Hi, several of our customers still drive M3 screws into electronics housings by hand, and they lose count, strip threads and get sore wrists. I'd like us to offer a floor-standing, enclosed screw-driving workstation that works on straight axes. An operator loads a housing from the front and the machine fetches and drives the screws. Housings are up to 300 mm wide and 250 mm deep, and weigh up to 8 kg with their fixture. Screw seats can differ in height by up to 80 mm. Aim for 4 seconds a screw, up to 0.7 N m, and a return to each hole within 0.1 mm. Housings never sit quite true, so the machine has to find marks anywhere on them and correct itself.

It goes into clean indoor assembly rooms. Keep it within 1.1 m wide, 1.1 m deep and 2 m high, and under 250 kg, because people will roll it to its place and then want it to stand firm. The loading height should be between 700 and 900 mm. There's one 220 V single-phase outlet, so 1,350 W at most, and shop air at 0.5 MPa. Hands go in and out all day, so guard it to ISO 13855. Operators will also rest the next housing on anything at the front. They set up jobs on an ordinary screen, keyboard and mouse at the machine.

We'd build about 40 a year. It's a middle-priced product: cost matters, but not at the expense of reliability. We're conveyor and oven builders, and at that number I won't pay for moulds or casting patterns.

**Design reasoning**

**What a 300 by 250 housing asks of the axes**

The nozzle must cover the housing, reach a screw pick-up point beside it, and let a camera see every mark. The presenter's stand begins 197 mm right of the table's middle, 47 mm clear of the housing. Its nest is at 221 mm. The camera sits 67 mm right of the nozzle, so to see the left edge the nozzle goes to 150 + 67 = 217 mm left. That makes 438 mm of travel, and X gets 450.

Y needs 250 mm under the nozzle plus a run toward the operator, and gets 350. Z gets 100 mm for the 80 mm of level difference.

**Move the housing, not the bridge**

The alternative is a fixed table with the whole X slide travelling in Y. By estimate, X with its beam is 12 kg, and Z with the head is 13 kg. An emergency stop from 800 mm/s within 6 mm means 0.8² / (2 × 0.006) = 53 m/s², so 25 kg would need about 1,330 N. The chosen motor and screw peak at 1,077 N. A moving table is 8 kg plus about 1.2 kg of carriage, or 490 N. So Y carries the work and a fixed column carries X and Z.

**One column behind the table**

X with its motor is 802 mm long in an 820 mm bay. A two-legged portal would be stiffer, but its legs would have to stand under the beam on both sides, and their feet be set to one height. A single 180 mm square steel pedestal behind the table leaves both sides free. A 120 by 5 mm round neck and a 140 by 160 mm box arm carry the X beam forward.

In an emergency stop, 13 kg × 53 m/s² gives 690 N, 572 mm above the deck. That is 395 N m, or about 1.6 kN on each of the two loaded M10 screws at 124 mm spacing. The moving mass also sits about 340 mm ahead of the column and twists it with some 230 N m. An M10 of class 8.8 bears about 33 kN, so the screws are not the limit. Sway of the 12 mm deck may be, and needs a test.

**Three slides from one section**

All three axes share one extruded 6063 channel, 86 mm wide, cut to three lengths. A machine uses 1.6 m of it. That justifies one die for the channel and one for its cover. Milling three channels from solid would waste most of the bar. The rail seat, housing lands and ends are milled in one set-up, so screw and rail stay parallel.

Each slide has one wide 15 mm rail with two blocks and a 16 mm ball screw. X and Y have a 20 mm lead, so 800 mm/s is 2,400 rpm; a 10 mm lead would need 4,800. Their 400 W motors give 0.9 × 1.27 × 2π / 0.02 = 359 N continuously, or 28 m/s² for the 13 kg on X, less what the rotor and screw take.

Z has a 10 mm lead and a 200 W motor, good for 361 N. It lifts about 6 kg, some 60 N, and the push on the screw, up to 75 N, works against that weight. It alone has a brake, because only Z would drop without power.

An angular-contact pair holds each screw at the motor end. The far bearing floats. Urethane buffers meet the carriage or its nut 12 mm past the stroke. At the stroke's end itself, 25 mm stays free for a finger.

**Picking up, pressing and driving**

A bought servo screwdriver gives up to 0.88 N m. It floats 8 mm on a small rail against a spring, so the bit stays pressed into the screw while Z follows it down. The spring starts at 14 mm × 3.9 N/mm = 55 N.

The nozzle holds the screw by vacuum. Its 5.8 mm mouth takes a 5.6 mm M3 head. It slides separately, so it can stay on the housing as the bit advances. A 12 mm air cylinder lifts it with 0.5 MPa × 113 mm² = 57 N against a spring that reaches about 26 N.

Driver and nozzle share one rail. Each bracket bears on the same side of its guide block, with 0.5 mm free on the other side, and is dowelled to its foot. The bit's 4 mm shank has 0.5 mm all round in the nozzle, and its 3 mm end has 1 mm. The nozzle and its body are turned from stainless bar; the brackets are milled from 6061.

**A cabinet that rolls, a deck that stays true**

The cabinet is welded mostly from 50 mm steel tube, which suits our shop. Milling a 900 by 840 mm weldment flat would need a large machine, so a 12 mm aluminium plate is bolted on with eight M8 screws. Pulled down on uneven tubes it would bend, so it needs shims at the screws, which aren't in the model yet. Four casters rated at 150 kg each carry the machine while it rolls. On an uneven floor it can rock on two of them, with 115 kg on each, which is too much for casters rated at 100 kg. Four M16 feet then take over.

Slides stand on pins. Under Y and X these are 430 and 530 mm apart, too far for two close round holes made in separate parts. The far pin therefore stands in a slot with 1 mm of freedom each way along the slide. The column's four joint plates are faced after welding, because welding pulls them.

Above the deck, slotted 40 mm profile holds 5 mm acrylic panes without welding or paint. Doors, drawer and hood are laser-cut and bent steel.

**Keeping hands out without slowing the loading**

A sliding door would cost time on every housing, so a light curtain closes the front. Two start buttons 494 mm apart keep both hands outside at the start. On a break, the drives brake under power, then lose their torque, and the Z brake closes.

A 250 mm deep housing at the very front of Y would stand 36 mm out of the cabinet, through the curtain's beams. Its loading point must go 50 mm further back, which the stroke allows but the model's cycle doesn't show yet.

The front ledge will get housings rested on it. With 80 N at its 75 mm edge, all on one end, that end's M5 screw pulls 80 × 75 / 44 = 136 N.

**Leads, air and electrics**

Moving leads climb inside the column, cross to X in one drag chain and reach the head in a second. They are tied at each chain end. The drives, PC and relays sit on a 760 by 410 mm plate that is wired on the bench. A small board switches the Z brake, two valves and the ring light. The air filter hangs outside on the right, away from the electrics, where its bowl can be reached.

**Building and servicing**

Weld, drill and coat the cabinet; bolt down the deck; add Y, column, X, Z and head; lay the chains. Then come presenter, backplate, walls and hood, curtain, ledge, drawer, doors and rear panel. The ball nut's screws are tightened with the carriage run up to the bearing housing, so the nut finds its own centre.

The presenter lifts off two pins for cleaning. The backplate passes the 800 by 431 mm front opening once the doors and their catches are off.

**Against the brief**

- Housing size: met. The nozzle reaches 221 mm left, 229 right, 149 forward and 201 back of the table's middle. The camera reaches 154 mm left, only 4 mm spare.
- Marks: all within the camera's reach; finding them and correcting by them are to be tested.
- Seat levels: met for screws up to about 10 mm long, where a wall beside the seat leaves room for the 7 mm nozzle. The nozzle's tip travels 59 to 159 mm above the table's pads, but the bit ends 6 mm higher, so 80 mm of seats leaves about 14 mm for the screw hanging below, or 10 mm with the driver floated up 4 mm, as in the model's cycle. The buyer must say if longer screws are used; Z's stroke would have to grow with them. The nozzle is 90 mm long, so its nut begins 85 mm above the tip and the head plate about 100 mm while driving, and both stay above an 80 mm wall. A 50 mm nozzle would put the nut at 45 mm, and a deep seat close beside a high wall would be out of reach. The run-out of the bit, 205 mm long, needs a test.
- 8 kg: met on drive force, 359 N for 9.2 kg; stiffness to be tested.
- 4 s a screw: to be tested. The longest X runs take 0.93 s, Z 0.69 s and 24 turns at 3,000 rpm 0.48 s. That leaves 1.9 s for ramps, pick-up and tightening.
- 0.7 N m: met by the driver's rating, as a peak; it gives 0.3 N m continuously.
- 0.1 mm return: to be tested.
- Size: met, about 968 wide with the air unit, 922 deep, and up to 1,801 high with the feet screwed out.
- Mass: estimated at 230 kg, about 226 for the parts and the rest for leads and tubes, to be weighed. Even the 250 kg allowed would put only 125 kg on each of two casters, within their 150. Their wheels pass the feet by 4 mm. How firmly it stands on the feet is to be tested.
- Loading height: met, 798 to 823 mm, depending on the feet.
- Power: to be measured. Motors 1,000 W, driver 150 W and 24 V loads 120 W make 1,270 W before losses. All of it at once could pass 1,350 W, but Z stands still while X and Y make their long runs. At peak force and full speed those two alone would give 2 × 1,077 N × 0.8 m/s = 1,720 W, so their drives need a power limit before release.
- Air: met for the nozzle's lift, 57 N against about 26 N and the nozzle's weight; the vacuum is to be tested at 0.5 MPa.
- ISO 13855: missed. At the front end the carriage is 54 mm from the curtain's middle, where the standard asks for at least 100, and a deep housing comes nearer. The curtain stands there for easy loading, with Y limited to 250 mm/s and 150 N over its front 100 mm, which doesn't replace the distance. Curtain, ledge and drawer must come 71 mm forward and Y's front limit go back to the loading point, so that a deep housing stays 100 mm behind the beams, or further if stopping takes over 0.05 s. That makes the depth about 993 mm, and the ledge's screws need working out again. The 61 mm gap under the curtain's beams, and the way over them and under the recessed hood, also need a risk assessment, and fixed guards must close both, as well as the 71 mm that the move opens between each of the curtain's bars and its post. None of this is in the model below yet, and it holds up the machine's release.
- Housings rested at the front: the ledge's screws hold 80 N, since an M5 rivet nut in a 2 mm wall bears over 1,000 N against the 136 N; the ledge's 1.2 mm sheet, the open drawer with its slides and the curtain's bars are to be tested.
- Screen, keyboard and mouse: met, in the hood and a drawer. On the ledge the mouse would lie under the curtain's beams, where a hand can break them and stop the axes. In the drawer a 290 mm keyboard without a number pad leaves it 118 mm, so the 60 mm mouse can move 58 mm sideways. At 1,000 dots per inch, a screen 1,920 dots wide takes 49 mm. A trial must show whether operators find that enough.
- No moulds or patterns: met; two extrusion dies remain.
- Price: not costed; parts, dies and labour must be before release.
- Reliability: not shown; the life of ball screws, guides, springs and chains has to be worked out.
- Clean rooms: the cabinet's fan blows unfiltered air, so the buyer must say how clean the rooms have to stay.

design.py (build123d, millimetres) builds the pieces and their assembly, and ends with product, the parts list, where each made piece names the folder of its shop programs. Its other words: bodies: what moves as one, the first standing still; joins: how the copies of a body hold; joints: a tree, each at 0 in the pose drawn; holds_by: the pair that keeps a setting, or hand, or load; stops: copies that meet at the end of a range; loops: pins that close a linkage; couples: gears, screws, belts and cables; springs: their two ends; cables: drawn only; order: each copy with the way it comes from, and how far; show: about six seconds of the product at work; carries: the load of its use; yearly: how many are made in a year; spec: the ratings, loads, sizes and flows of such a product; drives: what moves each axis; tools: tool points with their payload; unit: two parts of one bought reducer or screw. Part 1 of 5:

FILE: design.py
"""Enclosed Cartesian screw-driving workstation: Y carries the work, a fixed column carries X, Z and the floating head."""

import math
from contextlib import contextmanager
from functools import cache

from build123d import *


UP, DOWN, RIGHT, LEFT, BACK, FRONT = (0, 0, 1), (0, 0, -1), (1, 0, 0), (-1, 0, 0), (0, 1, 0), (0, -1, 0)
BOTH = (-1, 1)

# Threads, holes and sheet
PITCH = {3: 0.5, 4: 0.7, 5: 0.8, 6: 1, 8: 1.25, 10: 1.5, 16: 2}
CORE = {3: 2.5, 4: 3.3, 5: 4.2, 6: 5, 8: 6.8, 10: 8.5, 16: 14}
CLEAR = {3: 3.4, 4: 4.5, 5: 5.5, 6: 6.6, 8: 9, 10: 11, 16: 17.5}
COUNTERBORE = {3: 6, 4: 7.5, 5: 9.5, 6: 11}
COUNTERSINK, COUNTERSUNK_HEAD = {3: 7}, {3: 6.72}  # ISO 10642
LEAD_IN = 0.5
TIGHT, EASY = -0.02, 0.02  # a dowel's hole is reamed under size where it is pressed in, over size where it locates
NUT_M16_H, WELD_NUT_H, SHOULDER_THREAD = 14.8, 13, 9.5
RIVET_NUT_D, RIVET_NUT_L, TOOTHED_T = 7, 11, 0.5  # M5 rivet nuts in the thin tube walls
SKIN = 1.2  # covers and panels; every bend has an inside radius of one thickness

# Cabinet: y = 0 is its front face
WIDTH, DEPTH, HEIGHT = 900, 840, 1770
DECK_Z, DECK_T = 730, 12
TUBE, TUBE_WALL, TUBE_R, VENT_D = 50, 2, 4, 4.5
SMALL_TUBE = (30, 20)
CASTER_H, PAD, PAD_T = 100, 110, 8
FRAME_Z0, FRAME_Z1 = CASTER_H + PAD_T, DECK_Z - DECK_T
INNER_W, INNER_D, INNER_H = WIDTH - 2 * TUBE, DEPTH - 2 * TUBE, FRAME_Z1 - FRAME_Z0 - 2 * TUBE
LEG_X = (WIDTH - TUBE) / 2
CASTER_AT, CASTER_HOLES, CASTER_WHEEL, CASTER_TRAIL = 30, 46, 75, 24  # its swivel, from the cabinet's corner
FOOT_AT, FOOT_D, FOOT_H = (112, 80), 60, 125  # just outside the circle that the caster's wheel sweeps
BEARER_X, BEARER_Y, CROSS_BEARER_Y = 250, (150, 690), 585
FLOOR_Z = FRAME_Z0 + TUBE - TUBE_R - SKIN
FLOOR_EARTH_AT, DECK_EARTH_AT = (80, 200), (-150, 500)
LINTEL_Z = 589
REAR_SCREW_X = (-330, 0, 330)
REAR_Z = (FRAME_Z0 + FRAME_Z1) / 2
FAN_AT, FAN_HOLES, INLET_AT = (-250, 140), 105, (300, -200)  # on the rear panel, seen from behind
INLET_CUTOUT, EARTH_STUD_AT = (48, 28), (230, -190)  # the cut-out is that of an IEC C14 inlet with switch
REGULATOR_AT, REGULATOR, AIR_PORT = (240, 110), (50, 160, 55), (20, 32)  # outside the right skin, from its middle
AIR_INLET_AT, AIR_INLET_D = (REGULATOR_AT[0] - 120, REGULATOR_AT[1] + AIR_PORT[0]), 12
AIR_SWITCH_AT, AIR_SWITCH = (-27, 2 * AIR_PORT[0], 40), (16, 24, 16)  # the low-air switch stands on the air unit's body
CABLE_GLAND_AT = (AIR_INLET_AT[0], 220)  # for that switch's lead

# Doors
DOOR_T, DOOR_SKIN, DOOR_GAP, DOOR_SIDE_GAP, DOOR_TOP_GAP, WASHER_T = 20, 2, 1, 2.5, 1.2, 1.6
DOOR_Z0, DOOR_Z1 = FRAME_Z0 + TUBE + WASHER_T, LINTEL_Z - WASHER_T - DOOR_TOP_GAP
DOOR_EDGE = INNER_W / 2 - DOOR_SIDE_GAP
PIVOT_X, PIVOT_Y, PIVOT_SHOULDER = DOOR_EDGE - 26, 12, 10
LEG_CORNER = (INNER_W / 2 + TUBE_R - PIVOT_X, PIVOT_Y - TUBE_R)  # from the pivot to the centre of the rounded corner that stops the open door
DOOR_SWING = round(math.degrees(math.atan2(*LEG_CORNER) + math.acos((PIVOT_Y + TUBE_R) / math.hypot(*LEG_CORNER))), 1)
PULL_X, PULL_Z, PULL_CUTOUT = 47, 376, (49, 89)
LOCK_X, LOCK_Z, LOCK_D, LOCK_L, CAM_T = 38, 305, 19, 22, 3
CATCH_X, CATCH_Y, CATCH_HOLES = 50, 35, 24
BOLT_D, BOLT_OFF, BOLT_Y, BOLT_THROW, BOLT_STUD_Z = 8, 7, 28, 14, (25, 65)  # the left door's bolt, which drops into the sill
DOOR_STUD_Y, DOOR_EARTH_Z = 12, 90

# Ledge and keyboard drawer
LEDGE_D, LEDGE_Z0, LEDGE_SLOPE = 75, 591, 38
LEDGE_SCREW_X, LEDGE_SCREW_Z, LEDGE_END_T = 434, 642, 3
START_X, STRAP_SLOT_X, STRAP_SLOT, STRAP_JACK_Z = 247, 305, (22, 6), 613
DRAWER_FRONT, DRAWER_Z0, DRAWER_GAP = (446, 46), 611, 2
DRAWER_PULL_CUTOUT, DRAWER_PULL_Z, DRAWER_PULL_R, DRAWER_PULL_DEPTH, DRAWER_PULL_MOUTH = (86, 24), 629, 16, 22, 18
DRAWER_DEPTH, DRAWER_SIDE, DRAWER_TRAVEL = 335, 40, 230
RUNNER_L, RUNNER_T, RUNNER_Y, RUNNER_Z = 310, 12.7, -45, 633
RUNNER_FIXED_HOLES, RUNNER_MOVING_HOLES = (135, 275), (45, 245)
HANGER_T, HANGER_Y, HANGER_Z = 3, (60, 260), (612, 700)
HANGER_X = BEARER_X - TUBE / 2 - HANGER_T
DRAWER_HALF = HANGER_X - RUNNER_T
KEYBOARD, KEYBOARD_AT, MOUSE_AT = (290, 135), (-57, 25), (147, 25)  # side by side in the drawer, clear of the curtain's beams

# Guard frame of 40 mm profile with an 8 mm slot
PROFILE, PROFILE_R, SLOT_W, SLOT_LIP, PROFILE_THREAD = 40, 3, 8.2, 2.5, 16
POST_X, POST_Y = (WIDTH - PROFILE) / 2, (PROFILE / 2, DEPTH - PROFILE / 2)
BAY_W, BAY_D = WIDTH - 2 * PROFILE, DEPTH - 2 * PROFILE
PANE_Z0, PANE_Z1 = DECK_Z + 2 * PROFILE, HEIGHT - PROFILE
RAIL_Z = (DECK_Z + PROFILE / 2, PANE_Z0 - PROFILE / 2, HEIGHT - PROFILE / 2)
JAMB_X = POST_X - PROFILE
PANE_T, PANE_LAP = 5, 11
SIDE_LIGHT, REAR_LIGHT = (BAY_D - PROFILE) / 2, JAMB_X - PROFILE
STRIP_Z0 = 1250
TRUNK_X, TRUNK, TRUNK_EXIT_Z = 342, (45, 40), 1660
CURTAIN_Z, CURTAIN_SECTION, CURTAIN_CAP = (783, 1207), (34, 30), 8
CURTAIN_BRACKET_T, CURTAIN_SCREW = 2, 26  # from the bar's end to the screw in the post

# Hood
HOOD_Y, HOOD_Z0, HOOD_LIP = 140, 1235, 45
HOOD_TOP_SCREW_X, HOOD_SIDE_SCREW_Z, HOOD_SLOT = (-330, 0, 330), (1330, 1630), (385, 55)
MONITOR_AT, MONITOR_WINDOW, MONITOR_T, VESA = (199, 1448), (392, 221), 36, 100
MONITOR_STUDS = (90, 278)
BLANK_AT, BLANK, BLANK_EDGE = (-204, 1450), (402, 290), 10
BUTTON_Z, BUTTON_X0, BUTTON_PITCH, BUTTON_COUNT = 1268, -345, 40, 8
BUTTON_X = [BUTTON_X0 + k * BUTTON_PITCH for k in range(BUTTON_COUNT)]
STOP_X, AMBER_X, RED_X, SELECTOR_X = (42 + 54 * k for k in range(4))
SMALL_D, LARGE_D, PANEL_PLAY = 16, 22, 0.3  # IEC 60947-5-1 mounting holes
DISPLAY_AT, DISPLAY_CUTOUT = (341, 1282), (104, 66)

# Slide module, the same for all three axes: x along it from the idle end, z up from its base
SLIDE_W, SLIDE_FLOOR, SLIDE_WALL, SLIDE_SHOULDER, SLIDE_WALL_H = 86, 7, 9, 49, 55  # wall and cover leave a slot of 8, too narrow for a finger
FLOOR_STOCK, LANDS_W = 0.5, 67  # the extruded floor is milled down to the lands that carry the bearing housing
LONG, CROSS, SHORT = 610, 710, 360  # Y, X and Z, from the idle end to the motor's face
END_T, MOTOR_PLATE_T, MOTOR_PLATE_H = 14, 10, 78
RAIL_SEAT, RAIL_W, RAIL_H, RAIL_PITCH, RAIL_ROWS = 6, 42, 9.5, 40, 23  # MGW15 rail
BLOCK_L, BLOCK_W, BLOCK_TOP, BLOCK_X, BLOCK_HOLES = 54.8, 60, RAIL_SEAT + 16, 28, (20, 45)  # MGW15C block
AXIS_Z, SCREW_D = 42, 16
NUT_D, NUT_L, NUT_FLANGE, NUT_FLANGE_D, NUT_FLATS, NUT_PCD = 28, 38, 10, 48, 40, 38  # ball nut to DIN 69051 form B
NUT_ROOM = NUT_D + 0.5  # in the carriage: the nut finds its place on the screw, and its flange holds it there
CARRIAGE_L, CARRIAGE_W, BRIDGE_Z = 100, 65, (56, 62)
WING_Y, WING_TOP, WING_HOLES = (34, 45), 68, (84, 79)
COVER_Z, COVER_T, COVER_W, COVER_LAP, COVER_SCREW_Y = 63, 3, 65, 10, 15
HOUSING_BACK, HOUSING_L, HOUSING_W = 86, 22, 66  # back: from the motor's face to the housing's inner face
HOUSING_SCREW_Y, HOUSING_DOWEL_Y, HOUSING_SEAT_Z = 26, 14, 41
FIXED_BEARING, FLOATING_BEARING = (12, 28, 16), (10, 26, 8)  # 7001 pair and 6000
CAP, CAP_T, CAP_BORE, CAP_HOLES = 36, 6, 22, 27
RINGS_PROUD = 0.4  # of their housing, so that the cap clamps them
END_SCREW_Y, END_SCREW_Z, END_DOWEL_Z, MOUNT_Y, BASE_DOWEL_Y = 38, (8, 42), 27, 38.5, 27
MOUNT_X = {LONG: (60, 300, 530), CROSS: (60, 335, 640), SHORT: (80, 280)}
SERVO, SERVO_PILOT, SERVO_PCD, SERVO_SHAFT, SERVO_FLANGE = 60, 50, 70, (14, 30), 8  # 60 mm servo face
SERVO_L, SERVO_SOCKET = {LONG: 92, CROSS: 92, SHORT: 125}, 8
COUPLING_L, COUPLING_BACK, COUPLING_HUB = 40, 48, 13
LIMIT_AT, OVERRUN, BUFFER_PROUD = 5, 12, 13  # past the stroke's end: limit switch, then buffer; 25 stays between carriage and end block (ISO 13854)
BUFFER_D, BUFFER_Y, BUFFER_SINK = 14, 22, 3  # two in the end block
BUFFER_RING, BUFFER_RING_SINK = (18, 26), 2  # in the housing; it meets the nut's flange inside the screws' heads, and has 8 to give
TRAVEL_START = END_T + BUFFER_PROUD + OVERRUN + CARRIAGE_L / 2
STROKE = {length: length - HOUSING_BACK - BUFFER_PROUD - OVERRUN - NUT_FLANGE - CARRIAGE_L / 2 - TRAVEL_START for length in (LONG, CROSS, SHORT)}
SENSOR_T, SENSOR_H, SENSOR_Z, SENSOR_GAP, HOME_OFFSET = 8, 26, 36, 1.5, 30
FLAG_W, FLAG_X, FLAG_Z, FLAG_HOLES = 30, -17, 62, 18
DOWEL, DOWEL_L, DOWEL_DEPTH = 4, 12, 7
DOWEL_SLOT = (DOWEL + 2 * EASY, 2, DOWEL_DEPTH)  # width, straight length, depth: it keeps a long slide's far pin in line and leaves it free lengthwise
XY_LEAD, Z_LEAD = 20, 10

# Column
COLUMN_X, PEDESTAL, PEDESTAL_WALL, PEDESTAL_TOP = -60, 180, 4, 1005
COLUMN_PLATE, FACING_STOCK = 11, 1  # the four joint plates are faced after welding
COLUMN_DOWEL, COLUMN_DOWEL_L = 6, 20
COLUMN_Y = LONG + 2 + PEDESTAL / 2
PEDESTAL_H = PEDESTAL_TOP - DECK_Z - 2 * COLUMN_PLATE
MOTOR_NOTCH, FOOT_HOLES, FOOT_DOWEL_X, COLUMN_BORE = (68, 66), (124, 114), 62, 80
HAND_HOLE, HAND_HOLE_Z, HAND_HOLE_SCREWS = (90, 120), 110, (106, 100)  # in the left wall, for the Y motor's plugs
LIFTING_HOLE_X, LIFTING_HOLE_Z = 33, 958
NECK_D, NECK_WALL, NECK_FLANGE, NECK_HOLES, NECK_DOWEL_X = 120, 5, (156, 140), 104, 69
TIE_HOLE_X, TIE_HOLE_Z = 14, 1153
ARM_Z0, ARM, ARM_WALL, ARM_R, ARM_TAIL, ARM_HOLE = 1192, (140, 160), 4, 8, 68, 64
ARM_TOP = ARM_Z0 + ARM[1]
ARM_EXIT_Y, SIDE_EXIT_Y, KEY_HOLE_D = 580, 640, 12  # cable ways in its roof and its right wall, and the way for a key to the neck's screws

# Head: origin 40 above the nozzle's tip
HEAD_X, HEAD_Y, HEAD_Z, NOZZLE_TIP_Z = 84, 290, 997, -40
HEAD_PLATE_Y, HEAD_PLATE_T, HEAD_RAIL_SINK = 52, 12, 1
HEAD_RAIL_Z, HEAD_RAIL_L, HEAD_RAIL_W, HEAD_RAIL_H, HEAD_RAIL_PITCH = 83, 200, 12, 8, 25  # MGN12 rail
HEAD_BLOCK_L, HEAD_BLOCK_W, HEAD_BLOCK_HOLES, HEAD_BLOCK_Y = 45.4, 27, 20, HEAD_PLATE_Y + HEAD_RAIL_SINK - 13  # MGN12H block
NOZZLE_BLOCK_Z, DRIVER_BLOCK_Z, HEAD_CARRIAGE_Z = 120, 228, 347
BRACKET_W, BRACKET_HOLES, FOOT_T = 48, 37, 10
BLOCK_LIP, BLOCK_ROOM, BRACKET_DOWELS = 2, 0.5, 18  # each slide bears on its block's datum side and is dowelled to its foot, so that bit and nozzle share one axis
BLOCK_CHANNEL = (-HEAD_BLOCK_W / 2, HEAD_BLOCK_W / 2 + BLOCK_ROOM)  # the datum lip and the free lip
NOZZLE_FOOT_Z, NOZZLE_SLIDE_T, LINK_Z, LINK_T = 88, 10, 135, 6
DRIVER_Z, DRIVER, DRIVER_PILOT, DRIVER_HOLES = 170, (58, 48, 170), 22, 30
DRIVER_SLIDE_T, DRIVER_SLIDE_TOP = 14, 258
POST_D, POST_L, FLOAT, ANCHOR_T, ANCHOR_HOLES = 8, 32, 8, 12, 30
SPRING_Y = HEAD_BLOCK_Y - DRIVER_SLIDE_T / 2
ANCHOR_Z = DRIVER_SLIDE_TOP + POST_L + FLOAT
PIN_Y, PIN_D, PIN_L, PIN_SINK, SPRING_SEAT = 21, 5, 60, 7, 3
FLOAT_SPRING = dict(wire=1.6, outer=12, active_coils=13, free_length=54, fitted_length=POST_L + FLOAT)  # presses the bit in with 40 to 75 N
NOZZLE_SPRING = dict(wire=1, outer=8, active_coils=34, free_length=85, fitted_length=DRIVER_Z - NOZZLE_FOOT_Z - 2 * FOOT_T + SPRING_SEAT)  # 15 N with the nozzle down
BIT_D, BIT_TIP_Z, BIT_L = 4, NOZZLE_TIP_Z + 6, 205
NOZZLE_D, NOZZLE_BORE, NOZZLE_L, COLLAR_D, COLLAR_T, MOUTH_D, MOUTH_L = 7, 5, 90, 10, 3, 5.8, 2  # the mouth takes an ISO 7045 M3 head, 5.6 across
MOUTH_LEAD_IN = 0.3
NOZZLE_THREAD, NOZZLE_THREAD_L, NUT_OUTER, NUT_H, NUT_FLOOR = 14, 10, 19, 14, 2
BARREL_D, FLANGE_D, FLANGE_T, FLANGE_SINK, FLANGE_HOLES, PORT_Z = 17, 30, 4.5, 1.5, 23.5, 73
NOZZLE_TOP_Z = NOZZLE_TIP_Z + NOZZLE_L  # the nut under it stays above a wall 80 higher than the seat
BODY_L = NOZZLE_FOOT_Z + FLANGE_SINK - NOZZLE_TOP_Z
SEAL, SEAL_D, SEAL_DEPTH, BIT_WAY = (4.05, 8, 4), 9, 4.1, 5  # a gap seal round the bit, which floats 0.5 each way in its recess
CYLINDER_X, CYLINDER_Z, CYLINDER, LIFT = 73, 70, (24, 17, 57), 15
CYLINDER_Y = HEAD_PLATE_Y - CYLINDER[1] / 2
CYLINDER_HOLES, CYLINDER_PORT_Z, CYLINDER_BORE_L, FITTING_L = ((-8, 8), (8, 49)), 18, 39, 8
CAMERA_X, RING_D, SHELF_T, SHELF_Z, SHELF_HOLES, SHELF_SCREWS = 67, 70, 6, (204, 258), 36, 18
EJECTOR_X, EJECTOR_Z, EJECTOR = -63, 141, (50, 25, 117)
EJECTOR_HOLES = ((-18, 8), (18, 109))
HEAD_EDGE, VALVE_Z, VALVE_HOLES = 87, 208, (14, 40)

# Where the three slides stand: the nozzle reaches 220 to each side of the table's middle, 150 ahead of it and 200 behind
Z_BASE_Y = HEAD_Y + HEAD_PLATE_Y + HEAD_PLATE_T + WING_TOP
Z_END_Z = HEAD_Z + HEAD_CARRIAGE_Z - STROKE[SHORT] - TRAVEL_START
SADDLE_T, SADDLE_W, SADDLE_Z0, SADDLE_OFFSET = 12, 90, 1225, 25  # the Z slide stands right of the X carriage's middle
X_BASE_Y, X_END_X, X_AXIS_Z = Z_BASE_Y + SADDLE_T + WING_TOP, -395, 1302  # its motor is at the right
X_POSITION = HEAD_X - SADDLE_OFFSET - X_END_X
BEAM_T, BEAM_H, BEAM_X, BEAM_BOLTS = 20, 100, (-350, 280), (184, 60)
ARM_Y0, ARM_Y1 = X_BASE_Y + BEAM_T + COLUMN_PLATE, COLUMN_Y + ARM_TAIL

# Drag chains of X and Z
CHAIN_H, CHAIN_W, CHAIN_LINK, CHAIN_TURN, CHAIN_BEND = 26, 58, 30, 30, 32  # a link turns by 30 in the bend, and meets its stop at 32
CHAIN_RISE = round(CHAIN_LINK / math.tan(math.radians(CHAIN_TURN / 2)))
X_CHAIN_RUNS, Z_CHAIN_RUNS = (7, 4), (2, 4)
CHAIN_TAB, CHAIN_TAB_T, CHAIN_TAB_HOLES, CHAIN_TIE_X, TIE_T, TIE_SPAN, BUNDLE_H = 42, 3, (-35, -21), -28, 1.2, 56, 21
TRAY_T, TRAY_X, TRAY_LIP, TRAY_SCREW_X = 2, (-24, 285), 20, (100, 270)
CHAIN_END_X = 25  # the X chain's moving end, from the nozzle
CHAIN_X, CHAIN_Y, CHAIN_Z = HEAD_X + CHAIN_END_X - (X_CHAIN_RUNS[0] - X_CHAIN_RUNS[1]) * CHAIN_LINK, ARM_EXIT_Y, ARM_TOP + TRAY_T  # its fixed end, on the tray
CHAIN_ARM_T, CHAIN_ARM_HOLES, TIE_Y = 3, 40, (485, 520)
SADDLE_Z1 = CHAIN_Z + CHAIN_RISE - CHAIN_ARM_T
BUNDLE_X = -82  # the head's leads and the Z chain, from the nozzle
Z_CHAIN_Y, Z_CHAIN_Z = HEAD_Y + HEAD_PLATE_Y - CHAIN_H / 2 + CHAIN_RISE, CHAIN_Z + CHAIN_RISE + 80  # its fixed end, on the chain arm's upright
HEAD_CHAIN_Z = Z_CHAIN_Z + (Z_CHAIN_RUNS[0] - Z_CHAIN_RUNS[1]) * CHAIN_LINK - HEAD_Z  # its moving end, on the head plate's ear

# Screw presenter and its stand
FEEDER_X, FEEDER_W, FEEDER_H, FEEDER_STEP_X, FEEDER_NOSE_H = (140, 365), 130, 144, 224, 75
NEST_X, NEST_Z = 161, 916
STAND_Z, STAND_T, STAND_LEG_D, STAND_Y = 817, 10, 16, (205, 415)
STAND_LEGS = ((363, 292), (363, 398), (165, 398))
FEEDER_PINS, FEEDER_PIN_D = ((NEST_X, HEAD_Y), (325, HEAD_Y)), 10  # one right under the nest in a reamed hole, one in a slot
SETTING_HOLE, SETTING_RECESS, SETTING_WASHER = 10, (22, 6.5), (6.4, 17, 3)  # the plate is set once on its legs, 2 each way, until the nest lies under the nozzle
STOP_BLOCK, STOP_BLOCK_X, STOP_BLOCK_HOLES = (42, 16, 25), 345, 24
STOP_BLOCK_Y = HEAD_Y - FEEDER_W / 2 - 0.5 - STOP_BLOCK[1] / 2

# Cable ways through the deck
GROMMET_D, COLUMN_HOLE_D = 26, 60
CLIP_H = 11  # from a cable clip's face to the middle of its loop
TRUNK_HOLE, COLUMN_HOLE = (TRUNK_X, 778), (COLUMN_X, COLUMN_Y + 40)
GROMMETS = ((-378, 66), (378, 66), (46, 88), (40, 530), (-378, 772), TRUNK_HOLE)

# Backplate and what it carries, as (x, z)
BACKPLATE_Y, BACKPLATE_T, BACKPLATE, BACKPLATE_Z = 420, 6, (760, 410), 375
BACKPLATE_SCREW_Z = (182, 568)
EAR = 4
DRIVE_AT, DRIVE = [(x, 475) for x in (-340, -280, -220)], (45, 150, 140)
DRIVER_BOX_AT, DRIVER_BOX = (-140, 475), (70, 150, 120)
MOTION_AT, MOTION = (40, 475), (200, 110, 45)
FILTER_AT, FILTER = (-340, 250), (50, 85, 40)
PC_AT, PC = (0, 300), (260, 200, 80)
DUCT_X, DUCT_Z, DUCT, DUCT_SLOT_PITCH, DUCT_SCREW_X = -40, 350, (660, 50, 60), 20, (-350, -170, 170, 270)
DIN_Z, DIN_X, DIN_SCREW_X = 245, (-290, 210), (-280, 200)
BREAKER_X, CONTACTOR_X, STOP_RELAY_X, CURTAIN_RELAY_X, TERMINAL_X, FUSES_X, SUPPLY_X = -230, -160, -100, -60, 20, 100, 150
EARTH_AT = (80, 185)
DIN_UNITS = {"Breaker": (BREAKER_X, 36, 84, 72, 2), "Contactor": (CONTACTOR_X, 45, 78, 90, 4), "Stop relay": (STOP_RELAY_X, 45, 100, 115, 4), "Curtain relay": (CURTAIN_RELAY_X, 22.5, 100, 115, 4),
             "Terminal strip": (TERMINAL_X, 124, 56, 66, 20), "Fuse terminals": (FUSES_X, 31, 72, 66, 5), "Power supply": (SUPPLY_X, 60, 120, 115, 6)}  # place, width, height, depth, poles
BOARD_OUTPUT_X, BOARD_SUPPLY_X, BOARD_SAFETY_X, BOARD_CONTROL_X, BOARD_ROW = (-36, -12, 12, 36), -30, 10, 30, 32
PLUG_H, PLUG_ROW_H = 10, 3
BOARD_AT, BOARD, BOARD_T, BOARD_HOLES, BOARD_LIFT = (250, 470), (120, 80), 1.6, (110, 70), 6


# ---------------------------------------------------------------- features


def at(point, axis=UP, x_dir=None):
    """A place whose z points along axis."""
    return Location(Plane(origin=point, z_dir=axis, x_dir=x_dir or (BACK if axis in (RIGHT, LEFT) else RIGHT)))


def spots(points, axis=UP, x_dir=None):
    return [at(point, axis, x_dir) for point in points]


def square(size, centre=(0, 0)):
    """The four corners of a hole pattern."""
    w, h = size if isinstance(size, tuple) else (size, size)
    return [(centre[0] + sx * w / 2, centre[1] + sy * h / 2) for sx in BOTH for sy in BOTH]


def flat(points, z, axis=UP):
    return spots([(x, y, z) for x, y in points], axis)


def within(frame, where):
    return [frame * spot for spot in where]


def within_each(frames, spot):
    return [frame * spot for frame in frames]


def slab(x, y, z, mode=Mode.ADD):
    """A box between limits; a single number is a width about zero."""
    x, y, z = (sorted(v) if isinstance(v, tuple) else (-v / 2, v / 2) for v in (x, y, z))
    with Locations((x[0], y[0], z[0])):
        Box(x[1] - x[0], y[1] - y[0], z[1] - z[0], align=Align.MIN, mode=mode)


def boss(where, d, height):
    with Locations(*where):
        Cylinder(d / 2, height, align=(Align.CENTER, Align.CENTER, Align.MIN))


def holes(where, d, depth):
    with Locations(*where):
        Cylinder(d / 2, depth, align=(Align.CENTER, Align.CENTER, Align.MAX), mode=Mode.SUBTRACT)


def tapped(where, d, depth):
    """Blind thread, drilled three pitches deeper."""
    holes(where, d, depth)
    holes(where, CORE[d], depth + 3 * PITCH[d])


def counterbored(where, d, sink, depth):
    holes(where, CLEAR[d], depth)
    holes(where, COUNTERBORE[d], sink)


def countersunk(where, d, depth):
    with Locations(*where):
        CounterSinkHole(CLEAR[d] / 2, COUNTERSINK[d] / 2, depth, 90)


def seat(where, d, depth):
    """A reamed or bored hole with its lead-in."""
    holes(where, d, depth)
    with Locations(*where):
        Cone(d / 2, d / 2 + LEAD_IN, LEAD_IN, align=(Align.CENTER, Align.CENTER, Align.MAX), mode=Mode.SUBTRACT)


def slot_seat(spot, width, straight, depth):
    """A milled slot along the spot's x, with its lead-in."""
    with BuildSketch(spot) as slot:
        SlotCenterToCenter(straight, width)
    extrude(slot.sketch, amount=-depth, mode=Mode.SUBTRACT)
    with BuildSketch(spot * Rot(180, 0, 0)) as mouth:
        SlotCenterToCenter(straight, width + 2 * LEAD_IN)
    extrude(mouth.sketch, amount=LEAD_IN, taper=45, mode=Mode.SUBTRACT)


def outline(corners, radius=0, plane=Plane.XY):
    with BuildSketch(plane) as sketch:
        with BuildLine():
            FilletPolyline(*corners, radius=radius, close=True) if radius else Polyline(*corners, close=True)
        make_face()
    return sketch.sketch


def rounded(size, radius, centres=((0, 0),), plane=Plane.XY):
    with BuildSketch(plane) as sketch:
        with Locations(*centres):
            RectangleRounded(*size, radius)
    return sketch.sketch


def window(size, centres, plane=Plane.XY, radius=1, depth=SKIN):
    extrude(rounded(size, radius, centres, plane), amount=depth, both=True, mode=Mode.SUBTRACT)


def prism(sketch, way, amount, mode=Mode.ADD):
    extrude(sketch, amount=amount, dir=way, mode=mode)


def folded(plane, corners, t=SKIN):
    """Section of bent sheet about its middle line."""
    with BuildSketch(plane) as sketch:
        with BuildLine():
            FilletPolyline(*corners, radius=1.5 * t)
        trace(line_width=t)
    return sketch.sketch


def turned(points):
    """A body of revolution about z from (diameter, z)."""
    revolve(outline([(d / 2, z) for d, z in points], plane=Plane.XZ), Axis.Z)


def mirrored(half):
    """A whole outline from its right half."""
    return [*half, *[(-x, y) for x, y in reversed(half)]]


def tube_section(w, h, wall, radius):
    with BuildSketch() as sketch:
        RectangleRounded(w, h, radius)
        RectangleRounded(w - 2 * wall, h - 2 * wall, radius - wall, mode=Mode.SUBTRACT)
    return sketch.sketch


def rivet_holes(where):
    """Countersunk, so that the nut's head lies flush."""
    seat(where, RIVET_NUT_D, TUBE_WALL)


def vent(length, half):
    """Lets the air out of a tube that is welded shut."""
    holes([at((0, -half, length / 2), FRONT)], VENT_D, TUBE_WALL)


# ---------------------------------------------------------------- cabinet


def make_leg():
    with BuildPart() as leg:
        extrude(tube_section(TUBE, TUBE, TUBE_WALL, TUBE_R), amount=FRAME_Z1 - FRAME_Z0)
        rivet_holes(spots([(s * (LEDGE_SCREW_X - LEG_X), -TUBE / 2, LEDGE_SCREW_Z - FRAME_Z0) for s in BOTH], FRONT))
    return leg.part


def make_cross_tube():
    with BuildPart() as tube:
        extrude(tube_section(TUBE, TUBE, TUBE_WALL, TUBE_R), amount=INNER_W)
        rivet_holes(spots([(TUBE / 2, 0, INNER_W / 2 + x) for x in REAR_SCREW_X], RIGHT))
        vent(INNER_W, TUBE / 2)
    return tube.part


def make_sill():
    with BuildPart() as sill:
        extrude(tube_section(TUBE, TUBE, TUBE_WALL, TUBE_R), amount=INNER_W)
        rivet_holes(spots([(PIVOT_Y - TUBE / 2, TUBE / 2, INNER_W / 2 + s * PIVOT_X) for s in BOTH], BACK))
        rivet_holes(spots([(CATCH_Y - TUBE / 2, TUBE / 2, INNER_W / 2 + s * CATCH_X + k * CATCH_HOLES / 2) for s in BOTH for k in BOTH], BACK))
        holes([at((BOLT_Y - TUBE / 2, TUBE / 2, INNER_W / 2 - DOOR_GAP - DOOR_SKIN - BOLT_OFF), BACK)], BOLT_D + 2, TUBE_WALL)
        vent(INNER_W, TUBE / 2)
    return sill.part


def make_side_tube():
    with BuildPart() as tube:
        extrude(tube_section(TUBE, TUBE, TUBE_WALL, TUBE_R), amount=INNER_D)
        vent(INNER_D, TUBE / 2)
    return tube.part


def make_deck_bearer():
    """The deck's screws pass up through the lower wall and bear under the upper one."""
    with BuildPart() as bearer:
        extrude(tube_section(TUBE, TUBE, TUBE_WALL, TUBE_R), amount=INNER_D)
        holes(spots([(0, TUBE / 2, y - TUBE) for y in BEARER_Y], BACK), CLEAR[8], TUBE_WALL)
        holes(spots([(0, -TUBE / 2, y - TUBE) for y in BEARER_Y], FRONT), 18, TUBE_WALL)
    return bearer.part


def make_cross_bearer():
    with BuildPart() as bearer:
        extrude(tube_section(TUBE, TUBE, TUBE_WALL, TUBE_R), amount=2 * BEARER_X - TUBE)
        vent(2 * BEARER_X - TUBE, TUBE / 2)
    return bearer.part


def make_lintel():
    w, h = SMALL_TUBE
    with BuildPart() as lintel:
        extrude(tube_section(w, h, TUBE_WALL, TUBE_R), amount=INNER_W)
        rivet_holes(spots([(PIVOT_Y - w / 2, -h / 2, INNER_W / 2 + s * PIVOT_X) for s in BOTH], FRONT))
    return lintel.part


def make_upright():
    (w, h), length = SMALL_TUBE, FRAME_Z1 - TUBE - FLOOR_Z - SKIN
    with BuildPart() as upright:
        extrude(tube_section(w, h, TUBE_WALL, TUBE_R), amount=length)
        rivet_holes(spots([(0, -h / 2, z - FLOOR_Z - SKIN) for z in BACKPLATE_SCREW_Z], FRONT))
        vent(length, h / 2)
    return upright.part


def make_corner_pad():
    """Origin at the cabinet's corner; turned over, it serves the other hand."""
    reach = FOOT_AT[0] + 22
    with BuildPart() as pad:
        prism(outline([(0, 0), (PAD, 0), (reach, TUBE + 10), (reach, PAD), (0, PAD)], TUBE_R), UP, PAD_T)
        holes(flat(square(CASTER_HOLES, (CASTER_AT, CASTER_AT)), PAD_T), 6, PAD_T)
        holes(flat([FOOT_AT], PAD_T), CLEAR[16], PAD_T)
    return pad.part


def make_floor():
    with BuildPart() as floor:
        extrude(rounded((INNER_W, INNER_D), 2, [(0, DEPTH / 2)]), amount=SKIN)
        holes(flat([FLOOR_EARTH_AT], SKIN), CLEAR[4], SKIN)
    return floor.part


def make_side_skin():
    with BuildPart() as skin:
        extrude(rounded((INNER_D, INNER_H), 2), amount=SKIN)
        window((80, 6), [(x, -190 + 16 * k) for x in (-100, 0, 100) for k in range(5)], radius=2.5)  # air inlet
    return skin.part


def make_air_side_skin():
    """The right skin: the air unit hangs outside it, clear of the electrics"""
    with BuildPart() as skin:
        add(make_side_skin())
        holes(flat(eared(REGULATOR_AT, REGULATOR), SKIN), 4, SKIN)
        holes(flat([AIR_INLET_AT, CABLE_GLAND_AT], SKIN), AIR_INLET_D + PANEL_PLAY, SKIN)
    return skin.part


def make_rear_panel():
    screw_z = (INNER_H + TUBE) / 2
    with BuildPart() as panel:
        extrude(rounded((INNER_W + TUBE, 2 * screw_z + 30), 5), amount=-SKIN)
        holes(flat([(x, s * screw_z) for x in REAR_SCREW_X for s in BOTH], 0), CLEAR[5], SKIN)
        window((90, 6), [(FAN_AT[0], FAN_AT[1] + 10 * k) for k in range(-4, 5)], radius=2.5)
        holes(flat([*square(FAN_HOLES, FAN_AT), EARTH_STUD_AT], 0), CLEAR[4], SKIN)
        window(INLET_CUTOUT, [INLET_AT])
    return panel.part


def door(side):
    """A tray with its face on z = 0; x is measured from the cabinet's middle, y from the door's lower edge."""
    h, t, m, relief = DOOR_Z1 - DOOR_Z0, DOOR_SKIN, DOOR_SKIN / 2, 3 * DOOR_SKIN
    x0, x1 = sorted((side * DOOR_GAP, side * DOOR_EDGE))
    with BuildPart() as leaf:
        prism(folded(Plane.XZ.offset(-relief), [(x0 + m, -DOOR_T), (x0 + m, -m), (x1 - m, -m), (x1 - m, -DOOR_T)], t), BACK, h - 2 * relief)
        prism(folded(Plane.YZ.offset(x0 + relief), [(m, -DOOR_T), (m, -m), (h - m, -m), (h - m, -DOOR_T)], t), RIGHT, x1 - x0 - 2 * relief)
        holes([at((side * PIVOT_X, h, -PIVOT_Y), BACK)], 6.3, h)
        window(PULL_CUTOUT, [(side * PULL_X, PULL_Z - DOOR_Z0)], depth=t)
        holes([at((side * DOOR_EDGE, DOOR_EARTH_Z, -DOOR_STUD_Y), (side, 0, 0), BACK)], 4, t)
        if side > 0:
            holes(flat([(LOCK_X, LOCK_Z - DOOR_Z0)], 0), LOCK_D + PANEL_PLAY, t)
        else:
            holes(spots([(-DOOR_GAP, z, -DOOR_STUD_Y) for z in BOLT_STUD_Z], RIGHT), 4, t)
    return leaf.part


def make_left_door():
    return door(-1)


def make_right_door():
    return door(1)


def ledge_line(inset):
    """The ledge's section as (y, z below the deck), inset from its outer face."""
    knee = LEDGE_SLOPE + inset * math.tan(math.radians(22.5))
    return [(0, -inset), (knee - LEDGE_D, -inset), (inset - LEDGE_D, -knee), (inset - LEDGE_D, LEDGE_Z0 - DECK_Z + inset), (0, LEDGE_Z0 - DECK_Z + inset)]


START_SPOTS = spots([(s * START_X, LEDGE_SLOPE / 2 - LEDGE_D, -LEDGE_SLOPE / 2) for s in BOTH], (0, -1, 1))


def make_ledge():
    face = Plane.XZ.offset(LEDGE_D)
    opening_z = DRAWER_Z0 + DRAWER_FRONT[1] / 2 - DECK_Z
    with BuildPart() as ledge:
        prism(folded(Plane.YZ.offset(-WIDTH / 2), ledge_line(SKIN / 2)), RIGHT, WIDTH)
        window(tuple(v + 2 * DRAWER_GAP for v in DRAWER_FRONT), [(0, opening_z)], face)
        window(STRAP_SLOT, [(s * STRAP_SLOT_X, LEDGE_SCREW_Z - DECK_Z) for s in BOTH], face, radius=2.5)
        holes(spots([(s * STRAP_SLOT_X, -LEDGE_D, STRAP_JACK_Z - DECK_Z) for s in BOTH], FRONT), 4.5, SKIN)
        holes(spots([(s * LEDGE_SCREW_X, -LEDGE_D, LEDGE_SCREW_Z - DECK_Z) for s in BOTH], FRONT), 11, SKIN)
        holes(START_SPOTS, LARGE_D + PANEL_PLAY, SKIN)
    return ledge.part


def ledge_end(side):
    """Closes the ledge's end; its flange is screwed to the leg."""
    x, t, m = side * WIDTH / 2, LEDGE_END_T, LEDGE_END_T / 2
    line = ledge_line(SKIN)
    low = line[-1][1] + 6
    with BuildPart() as end:
        prism(outline([(min(y, -2 * t), z) for y, z in line], 1.5, Plane.YZ.offset(x)), (-side, 0, 0), t)
        prism(folded(Plane.XY.offset(low), [(x - side * m, -10), (x - side * m, -m), (x - side * 30, -m)], t), UP, -low - DECK_T - 4)
        holes([at((side * LEDGE_SCREW_X, 0, LEDGE_SCREW_Z - DECK_Z), BACK)], CLEAR[5], t)
    return end.part


def make_left_ledge_end():
    return ledge_end(-1)


def make_right_ledge_end():
    return ledge_end(1)


def drawer_pull_outline(grow=0, plane=Plane.XY):
    """Straight along the top, with well rounded lower corners."""
    with BuildSketch(plane) as sketch:
        Rectangle(*(v + 2 * grow for v in DRAWER_PULL_CUTOUT))
        fillet(sketch.vertices().group_by(Axis.Y)[0], DRAWER_PULL_R + grow)
        fillet(sketch.vertices().group_by(Axis.Y)[-1], 3 + grow)
    return sketch.sketch


def make_drawer():
    """Origin in the middle of the front's lower edge."""
    m, relief, half = SKIN / 2, 3 * SKIN, DRAWER_HALF
    w, h = DRAWER_FRONT
    with BuildPart() as drawer:
        prism(folded(Plane.XZ.offset(-relief), [(m - half, DRAWER_SIDE), (m - half, m), (half - m, m), (half - m, DRAWER_SIDE)]), BACK, DRAWER_DEPTH - 2 * relief)
        prism(folded(Plane.YZ.offset(relief - half), [(m, h), (m, m), (DRAWER_DEPTH - m, m), (DRAWER_DEPTH - m, DRAWER_SIDE / 2)]), RIGHT, 2 * (half - relief))
        slab(w, (0, SKIN), (2 * SKIN, h))
        prism(drawer_pull_outline(plane=Plane.XZ.shift_origin((0, 0, DRAWER_PULL_Z - DRAWER_Z0))), BACK, SKIN, Mode.SUBTRACT)
        holes(spots([(half, LEDGE_D + RUNNER_Y + y, RUNNER_Z - DRAWER_Z0) for y in RUNNER_MOVING_HOLES], RIGHT), CLEAR[4], 2 * half)
    return drawer.part


def make_runner_hanger():
    with BuildPart() as hanger:
        prism(outline([(HANGER_Y[0], 0), (HANGER_Y[1], 0), (HANGER_Y[1], HANGER_Z[1] - HANGER_Z[0]), (HANGER_Y[0], HANGER_Z[1] - HANGER_Z[0])], 3), UP, HANGER_T)
        holes(flat([(RUNNER_Y + y, RUNNER_Z - HANGER_Z[0]) for y in RUNNER_FIXED_HOLES], HANGER_T), CLEAR[4], HANGER_T)
    return hanger.part


def base_dowels(length):
    """The two pins under a slide, which fix its line on what carries it."""
    return [(x, BASE_DOWEL_Y) for x in (MOUNT_X[length][0], length - 120)]


DECK_SCREWS = [(s * x, y) for x in (LEG_X, BEARER_X) for s in BOTH for y in BEARER_Y]
POSTS = [(s * POST_X, y) for y in POST_Y for s in BOTH]
Y_MOUNTS = [(COLUMN_X + s * MOUNT_Y, y) for y in MOUNT_X[LONG] for s in BOTH]
Y_DOWEL, Y_SLOT = spots([(COLUMN_X - y, x, 0) for x, y in base_dowels(LONG)], UP, BACK)
COLUMN_DOWELS = [(COLUMN_X + s * FOOT_DOWEL_X, COLUMN_Y) for s in BOTH]


def make_deck():
    with BuildPart() as deck:
        extrude(rounded((WIDTH, DEPTH), PROFILE_R, [(0, DEPTH / 2)]), amount=-DECK_T)
        holes(flat(DECK_SCREWS, 0), 8, DECK_T)
        holes(flat(POSTS, 0), CLEAR[8], DECK_T)
        holes(flat(Y_MOUNTS, 0), CLEAR[5], DECK_T)
        holes(flat(square(FOOT_HOLES, (COLUMN_X, COLUMN_Y)), 0), CLEAR[10], DECK_T)
        seat([Y_DOWEL], DOWEL + EASY, DECK_T)
        slot_seat(Y_SLOT, *DOWEL_SLOT)
        seat(flat(COLUMN_DOWELS, 0), COLUMN_DOWEL + TIGHT, DECK_T)
        holes(flat(STAND_LEGS, 0), CLEAR[6], DECK_T)
        holes(flat(GROMMETS, 0), GROMMET_D, DECK_T)
        holes(flat([COLUMN_HOLE], 0), COLUMN_HOLE_D, DECK_T)
        tapped(flat([DECK_EARTH_AT], -DECK_T, DOWN), 4, 8)
    return deck.part


def eared(centre, size):
    """The two screws above and below a unit."""
    return [(centre[0], centre[1] + s * (size[1] / 2 + 7)) for s in BOTH]


PC_SCREWS = square((PC[0] + 14, PC[1] - 40), PC_AT)
BACKPLATE_TAPS = [
    *[p for c in DRIVE_AT for p in eared(c, DRIVE)], *eared(DRIVER_BOX_AT, DRIVER_BOX), *eared(MOTION_AT, MOTION), *eared(FILTER_AT, FILTER),
    *PC_SCREWS, *[(x, DUCT_Z) for x in DUCT_SCREW_X], *[(x, DIN_Z) for x in DIN_SCREW_X], EARTH_AT]


def make_backplate():
    """Its face is z = 0; y is the height above the floor"""
    with BuildPart() as plate:
        extrude(rounded(BACKPLATE, 5, [(0, BACKPLATE_Z)]), amount=-BACKPLATE_T)
        holes(flat([(s * BEARER_X, z) for s in BOTH for z in BACKPLATE_SCREW_Z], 0), CLEAR[5], BACKPLATE_T)
        holes(flat(BACKPLATE_TAPS, 0), 4, BACKPLATE_T)
        holes(flat(square(BOARD_HOLES, BOARD_AT), 0), 4.2, BACKPLATE_T)
    return plate.part


def make_output_board():
    """Four 24 V low-side outputs: Z brake, ejector, lift valve and ring light"""
    with BuildPart() as board:
        with BuildSketch():
            Rectangle(*BOARD)
        extrude(amount=BOARD_T)
        holes(flat(square(BOARD_HOLES), BOARD_T), 3.2, BOARD_T)
    return board.part


# ---------------------------------------------------------------- guard frame and hood


@cache
def profile_section(cells):
    """Slotted profile, one or two cells of 40 high, with a bore for M8 in each cell."""
    half = PROFILE / 2
    slot = mirrored([(SLOT_W / 2, 1), (SLOT_W / 2, -SLOT_LIP), (10, -SLOT_LIP), (10, -8), (5, -13)])
    centres = [(k - (cells - 1) / 2) * PROFILE for k in range(cells)]
    mouths = [Location((0, s * cells * half), 90 - 90 * s) for s in BOTH] + [Location((s * half, y), -90 * s) for s in BOTH for y in centres]
    with BuildSketch() as section:
        RectangleRounded(PROFILE, cells * PROFILE, PROFILE_R)
        with Locations(*mouths):
            Polygon(*reversed(slot), align=None, mode=Mode.SUBTRACT)
        with Locations(*square((PROFILE - 10, cells * PROFILE - 10))):
            RectangleRounded(6, 6, 1, mode=Mode.SUBTRACT)
        with Locations(*[(0, y) for y in centres]):
            Circle(CORE[8] / 2, mode=Mode.SUBTRACT)
        if cells == 2:
            Polygon(*mirrored([(5, -12), (11, -7), (17.5, -7), (17.5, 7), (11, 7), (5, 12)]), align=None, mode=Mode.SUBTRACT)
    return section.sketch


def profile(length, cells=1, keyholes=()):
    """A length of profile tapped at both ends; a keyhole lets the key reach a joining screw in the far slot."""
    centres = [(0, (k - (cells - 1) / 2) * PROFILE) for k in range(cells)]
    with BuildPart() as bar:
        extrude(profile_section(cells), amount=length)
        holes(flat(centres, length) + flat(centres, 0, DOWN), 8, PROFILE_THREAD)
        if keyholes:
            holes(keyholes, 7, cells * PROFILE)
    return bar.part


def make_post():
    levels = [z - DECK_Z for z in RAIL_Z]
    return profile(HEIGHT - DECK_Z, 1, spots([(PROFILE / 2, 0, z) for z in levels], RIGHT) + spots([(0, PROFILE / 2, z) for z in levels], BACK))


def make_front_top_rail():
    return profile(BAY_W)


def make_side_top_rail():
    return profile(BAY_D, 1, [at((0, PROFILE / 2, BAY_D / 2), BACK)])


def make_rear_top_rail():
    return profile(BAY_W, 1, spots([(0, PROFILE / 2, BAY_W / 2 + x) for x in (-JAMB_X, 0, JAMB_X)], BACK))


def make_side_base_rail():
    return profile(BAY_D, 2, [at((0, -PROFILE, BAY_D / 2), FRONT)])


def make_rear_base_rail():
    return profile(BAY_W, 2, spots([(0, -PROFILE, BAY_W / 2 + x) for x in (-JAMB_X, 0, JAMB_X)], FRONT))


def make_mullion():
    return profile(PANE_Z1 - PANE_Z0)


def pane_size(light):
    return light + 2 * PANE_LAP, PANE_Z1 - PANE_Z0 + 2 * PANE_LAP


def pane(light):
    with BuildPart() as sheet:
        extrude(rounded(pane_size(light), 2), amount=PANE_T / 2, both=True)
    return sheet.part


def make_side_pane():
    return pane(SIDE_LIGHT)


def make_rear_pane():
    return pane(REAR_LIGHT)


def make_roof():
    with BuildPart() as roof:
        extrude(rounded((WIDTH, DEPTH), PROFILE_R, [(0, DEPTH / 2)]), amount=SKIN)
        holes(flat(POSTS, SKIN), CLEAR[8], SKIN)
    return roof.part


BLANK_SCREWS = square(tuple(v - 2 * BLANK_EDGE for v in BLANK), BLANK_AT)


def make_hood_panel():
    """Its face is z = 0 and y the height above the floor: cheeks and soffit reach forward, a lip stiffens the lower edge."""
    m, relief, half = SKIN / 2, 3 * SKIN, BAY_W / 2
    screw_z = HOOD_Y - PROFILE / 2
    with BuildPart() as hood:
        prism(folded(Plane.XZ.offset(-HOOD_Z0 - relief), [(m - half, HOOD_Y), (m - half, -m), (half - m, -m), (half - m, HOOD_Y)]), BACK, PANE_Z1 - HOOD_Z0 - 2 * relief)
        prism(folded(Plane.YZ.offset(relief - half), [(HOOD_Z0 + m, -HOOD_LIP), (HOOD_Z0 + m, -m), (PANE_Z1 - m, -m), (PANE_Z1 - m, HOOD_Y)]), RIGHT, 2 * (half - relief))
        window(MONITOR_WINDOW, [MONITOR_AT])
        window(tuple(v - 4 * BLANK_EDGE for v in BLANK), [BLANK_AT])  # for a second monitor
        window(DISPLAY_CUTOUT, [DISPLAY_AT])
        holes(flat([(x, BUTTON_Z) for x in BUTTON_X], 0), SMALL_D + PANEL_PLAY, SKIN)
        holes(flat([(x, BUTTON_Z) for x in (STOP_X, AMBER_X, RED_X, SELECTOR_X)], 0), LARGE_D + PANEL_PLAY, SKIN)
        holes(flat(BLANK_SCREWS, 0), 5.4, SKIN)
        holes(flat(square(MONITOR_STUDS, MONITOR_AT), 0), 4, SKIN)
        holes(spots([(half, z, screw_z) for z in HOOD_SIDE_SCREW_Z], RIGHT), CLEAR[5], BAY_W)
        holes(spots([(x, PANE_Z1, screw_z) for x in HOOD_TOP_SCREW_X], BACK), CLEAR[5], SKIN)
        window((24, 14), [(HOOD_SLOT[0], HOOD_Y - HOOD_SLOT[1])], Plane.XZ.offset(-PANE_Z1), radius=6)
    return hood.part


def make_blanking_plate():
    with BuildPart() as plate:
        extrude(rounded(BLANK, 3, [BLANK_AT]), amount=SKIN)
        holes(flat(BLANK_SCREWS, SKIN), CLEAR[4], SKIN)
    return plate.part


def make_monitor_bracket():
    """A hat over the monitor's back with the VESA 100 holes"""
    m, web, foot = SKIN / 2, MONITOR_WINDOW[1] / 2 + 14, MONITOR_STUDS[1] / 2 + 10
    with BuildPart() as bracket:
        prism(folded(Plane.YZ.offset(-65), mirrored([(-foot, -m), (-web, -m), (-web, -MONITOR_T - m)])), RIGHT, 130)
        holes(flat(square(VESA), -MONITOR_T), CLEAR[4], SKIN)
        holes(flat(square(MONITOR_STUDS), 0), CLEAR[4], SKIN)
    return bracket.part

def make_curtain_bracket():
    """One leg lies on the post (z = 0), the other on the bar's end (y = 0)."""
    t, m, d = CURTAIN_BRACKET_T, CURTAIN_BRACKET_T / 2, CURTAIN_SECTION[1]
    with BuildPart() as bracket:
        prism(folded(Plane.YZ.offset(-15), [(CURTAIN_SCREW + 10, m), (m, m), (m, d - 2)], t), RIGHT, 30)
        holes(flat([(0, CURTAIN_SCREW)], t), CLEAR[5], t)
        holes(spots([(s * 8, t, d / 2) for s in BOTH], BACK), CLEAR[3], t)
        holes([at((0, t, d / 2), BACK)], 7, t)
    return bracket.part


# ---------------------------------------------------------------- slide modules


def rail_span(length):
    return END_T + 2, length - HOUSING_BACK - 2


def rail_stations(length):
    x0, x1 = rail_span(length)
    count = int((x1 - x0 - 16) // RAIL_PITCH) + 1
    return [(x0 + x1) / 2 + (k - (count - 1) / 2) * RAIL_PITCH for k in range(count)]


def rail_screws(length):
    return [(x, s * RAIL_ROWS / 2) for x in rail_stations(length) for s in BOTH]


def sensor_stations(length):
    """Limit, home and limit; from a limit switch 7 are left to brake in before the buffer."""
    start, reach = TRAVEL_START + FLAG_X, FLAG_W / 2 + LIMIT_AT
    return start - reach, start + STROKE[length] - HOME_OFFSET, start + STROKE[length] + reach


def cover_screws(length):
    return [(x, s * COVER_SCREW_Y) for x in (END_T - COVER_LAP / 2, length - HOUSING_BACK + 5) for s in BOTH]


def ends(x, axis, points):
    """Spots on a face across the slide."""
    return spots([(x, y, z) for y, z in points], axis)


END_SCREWS = [(s * END_SCREW_Y, z) for s in BOTH for z in END_SCREW_Z]
ON_AXIS = [(0, AXIS_Z)]
END_DOWELS = [(s * END_SCREW_Y, END_DOWEL_Z) for s in BOTH]
BUFFERS = [(s * BUFFER_Y, AXIS_Z) for s in BOTH]
NUT_SCREWS = square(NUT_PCD / math.sqrt(2), ON_AXIS[0])
SERVO_SCREWS = square(SERVO_PCD / math.sqrt(2), ON_AXIS[0])
BLOCK_SCREWS = [p for s in BOTH for p in square(BLOCK_HOLES, (s * BLOCK_X, 0))]
WING_DOWELS = [(0, s * WING_HOLES[1] / 2) for s in BOTH]
BLOCK_SCREW_SINK = 13.6


def slide_section():
    """The channel as extruded, with a groove down each side and its walls' tops drawn in toward the cover."""
    out, inside = SLIDE_W / 2, SLIDE_W / 2 - SLIDE_WALL
    return mirrored([(out, 0), (out, 15), (out - 2, 16), (out - 2, 20), (out, 21), (out, SLIDE_SHOULDER), (out - 4, SLIDE_WALL_H), (inside, SLIDE_WALL_H), (inside, SLIDE_FLOOR + FLOOR_STOCK)])


def slide_body(length):
    """The rail's seat, the housing's lands and both ends are milled in one set-up."""
    housing, far = length - HOUSING_BACK + HOUSING_L / 2, length - MOTOR_PLATE_T
    with BuildPart() as body:
        prism(outline(slide_section(), plane=Plane.YZ.offset(END_T)), RIGHT, far - END_T)
        slab((0, length), LANDS_W, (SLIDE_FLOOR, SLIDE_FLOOR + FLOOR_STOCK), Mode.SUBTRACT)
        slab((0, length), RAIL_W + 0.1, (RAIL_SEAT, SLIDE_FLOOR), Mode.SUBTRACT)
        holes(flat(rail_screws(length), RAIL_SEAT), 4, RAIL_SEAT)
        holes(flat([(housing, s * HOUSING_SCREW_Y) for s in BOTH], SLIDE_FLOOR), 5, SLIDE_FLOOR)
        seat(flat([(housing, s * HOUSING_DOWEL_Y) for s in BOTH], RAIL_SEAT), DOWEL + TIGHT, RAIL_SEAT)
        seat(flat(base_dowels(length), SLIDE_FLOOR), DOWEL + TIGHT, SLIDE_FLOOR)
        tapped(flat([(x, s * MOUNT_Y) for x in MOUNT_X[length] for s in BOTH], 0, DOWN), 5, 12)
        tapped(ends(END_T, LEFT, END_SCREWS) + ends(far, RIGHT, END_SCREWS), 4, 12)
        seat(ends(END_T, LEFT, END_DOWELS) + ends(far, RIGHT, END_DOWELS), DOWEL + TIGHT, DOWEL_DEPTH)
        holes(spots([(x, -SLIDE_W / 2, SENSOR_Z) for x in sensor_stations(length)], FRONT), 3, SLIDE_WALL)
    return body.part


def make_long_slide_body():
    return slide_body(LONG)


def make_cross_slide_body():
    return slide_body(CROSS)


def make_short_slide_body():
    return slide_body(SHORT)


def cover_section():
    return mirrored([(COVER_W / 2, 0), (COVER_W / 2, COVER_T / 2), (COVER_W / 2 - 6, COVER_T)])


def slide_cover(length):
    start = END_T - COVER_LAP + 0.3
    with BuildPart() as cover:
        prism(outline(cover_section(), plane=Plane.YZ.offset(start)), RIGHT, length - MOTOR_PLATE_T - 0.3 - start)
        countersunk(flat(cover_screws(length), COVER_T), 3, COVER_T)  # what the carriage carries passes over the screws' heads
    return cover.part


def make_long_slide_cover():
    return slide_cover(LONG)


def make_cross_slide_cover():
    return slide_cover(CROSS)


def make_short_slide_cover():
    return slide_cover(SHORT)


def make_end_block():
    """Closes the idle end; the floating bearing has room to slide in its seat."""
    top = COVER_Z + COVER_T
    with BuildPart() as block:
        prism(outline(mirrored([(SLIDE_W / 2, 0), (SLIDE_W / 2, SLIDE_SHOULDER + 1), (COVER_W / 2, top)]), 3, Plane.YZ), RIGHT, END_T)
        slab((END_T - COVER_LAP, END_T), SLIDE_W, (COVER_Z, top), Mode.SUBTRACT)
        seat(ends(END_T, RIGHT, ON_AXIS), FLOATING_BEARING[1], FLOATING_BEARING[2] + 1.5)
        seat(ends(END_T, RIGHT, END_DOWELS), DOWEL + EASY, DOWEL_DEPTH)
        holes(ends(END_T, RIGHT, BUFFERS), BUFFER_D, BUFFER_SINK)
        counterbored(ends(0, LEFT, END_SCREWS), 4, 4.5, END_T)
        tapped(flat(cover_screws(LONG)[:2], COVER_Z), 3, 6.5)
    return block.part


def make_bearing_housing():
    """Holds the angular-contact pair against a shoulder; x = 0 is its inner face"""
    with BuildPart() as housing:
        prism(rounded((HOUSING_W, COVER_Z - SLIDE_FLOOR), 1, [(0, (COVER_Z + SLIDE_FLOOR) / 2)], Plane.YZ), RIGHT, HOUSING_L)
        holes(ends(HOUSING_L, RIGHT, ON_AXIS), BUFFER_RING[0], HOUSING_L)
        holes(ends(0, LEFT, ON_AXIS), BUFFER_RING[1], BUFFER_RING_SINK)
        holes(ends(HOUSING_L, RIGHT, ON_AXIS), 23, FIXED_BEARING[2] + 0.5)  # the shoulder touches the outer ring only
        seat(ends(HOUSING_L, RIGHT, ON_AXIS), FIXED_BEARING[1], FIXED_BEARING[2] - RINGS_PROUD)
        tapped(ends(HOUSING_L, RIGHT, square(CAP_HOLES, ON_AXIS[0])), 3, 7)
        counterbored(flat([(HOUSING_L / 2, s * HOUSING_SCREW_Y) for s in BOTH], COVER_Z), 5, COVER_Z - HOUSING_SEAT_Z, COVER_Z)
        seat(flat([(HOUSING_L / 2, s * HOUSING_DOWEL_Y) for s in BOTH], SLIDE_FLOOR, DOWN), DOWEL + EASY, DOWEL_DEPTH)
        tapped(flat([(x - LONG + HOUSING_BACK, y) for x, y in cover_screws(LONG)[2:]], COVER_Z), 3, 6.5)
    return housing.part


def make_bearing_cap():
    with BuildPart() as cap:
        extrude(rounded((CAP, CAP), 3), amount=CAP_T)
        holes(flat([(0, 0)], CAP_T), CAP_BORE, CAP_T)
        holes(flat(square(CAP_HOLES), CAP_T), CLEAR[3], CAP_T)
    return cap.part


def make_motor_plate():
    """x = 0 is the face for a 60 mm servo: pilot 50, four M5 on a 70 circle"""
    with BuildPart() as plate:
        prism(outline(mirrored([(SLIDE_W / 2, 0), (SLIDE_W / 2, SLIDE_SHOULDER + 1), (SERVO / 2 + 1, MOTOR_PLATE_H)]), 3, Plane.YZ), LEFT, MOTOR_PLATE_T)
        seat(ends(0, RIGHT, ON_AXIS), SERVO_PILOT, MOTOR_PLATE_T)
        holes(ends(0, RIGHT, SERVO_SCREWS), 5, MOTOR_PLATE_T)
        counterbored(ends(0, RIGHT, END_SCREWS), 4, 4, MOTOR_PLATE_T)
        seat(ends(-MOTOR_PLATE_T, LEFT, END_DOWELS), DOWEL + EASY, MOTOR_PLATE_T)
    return plate.part
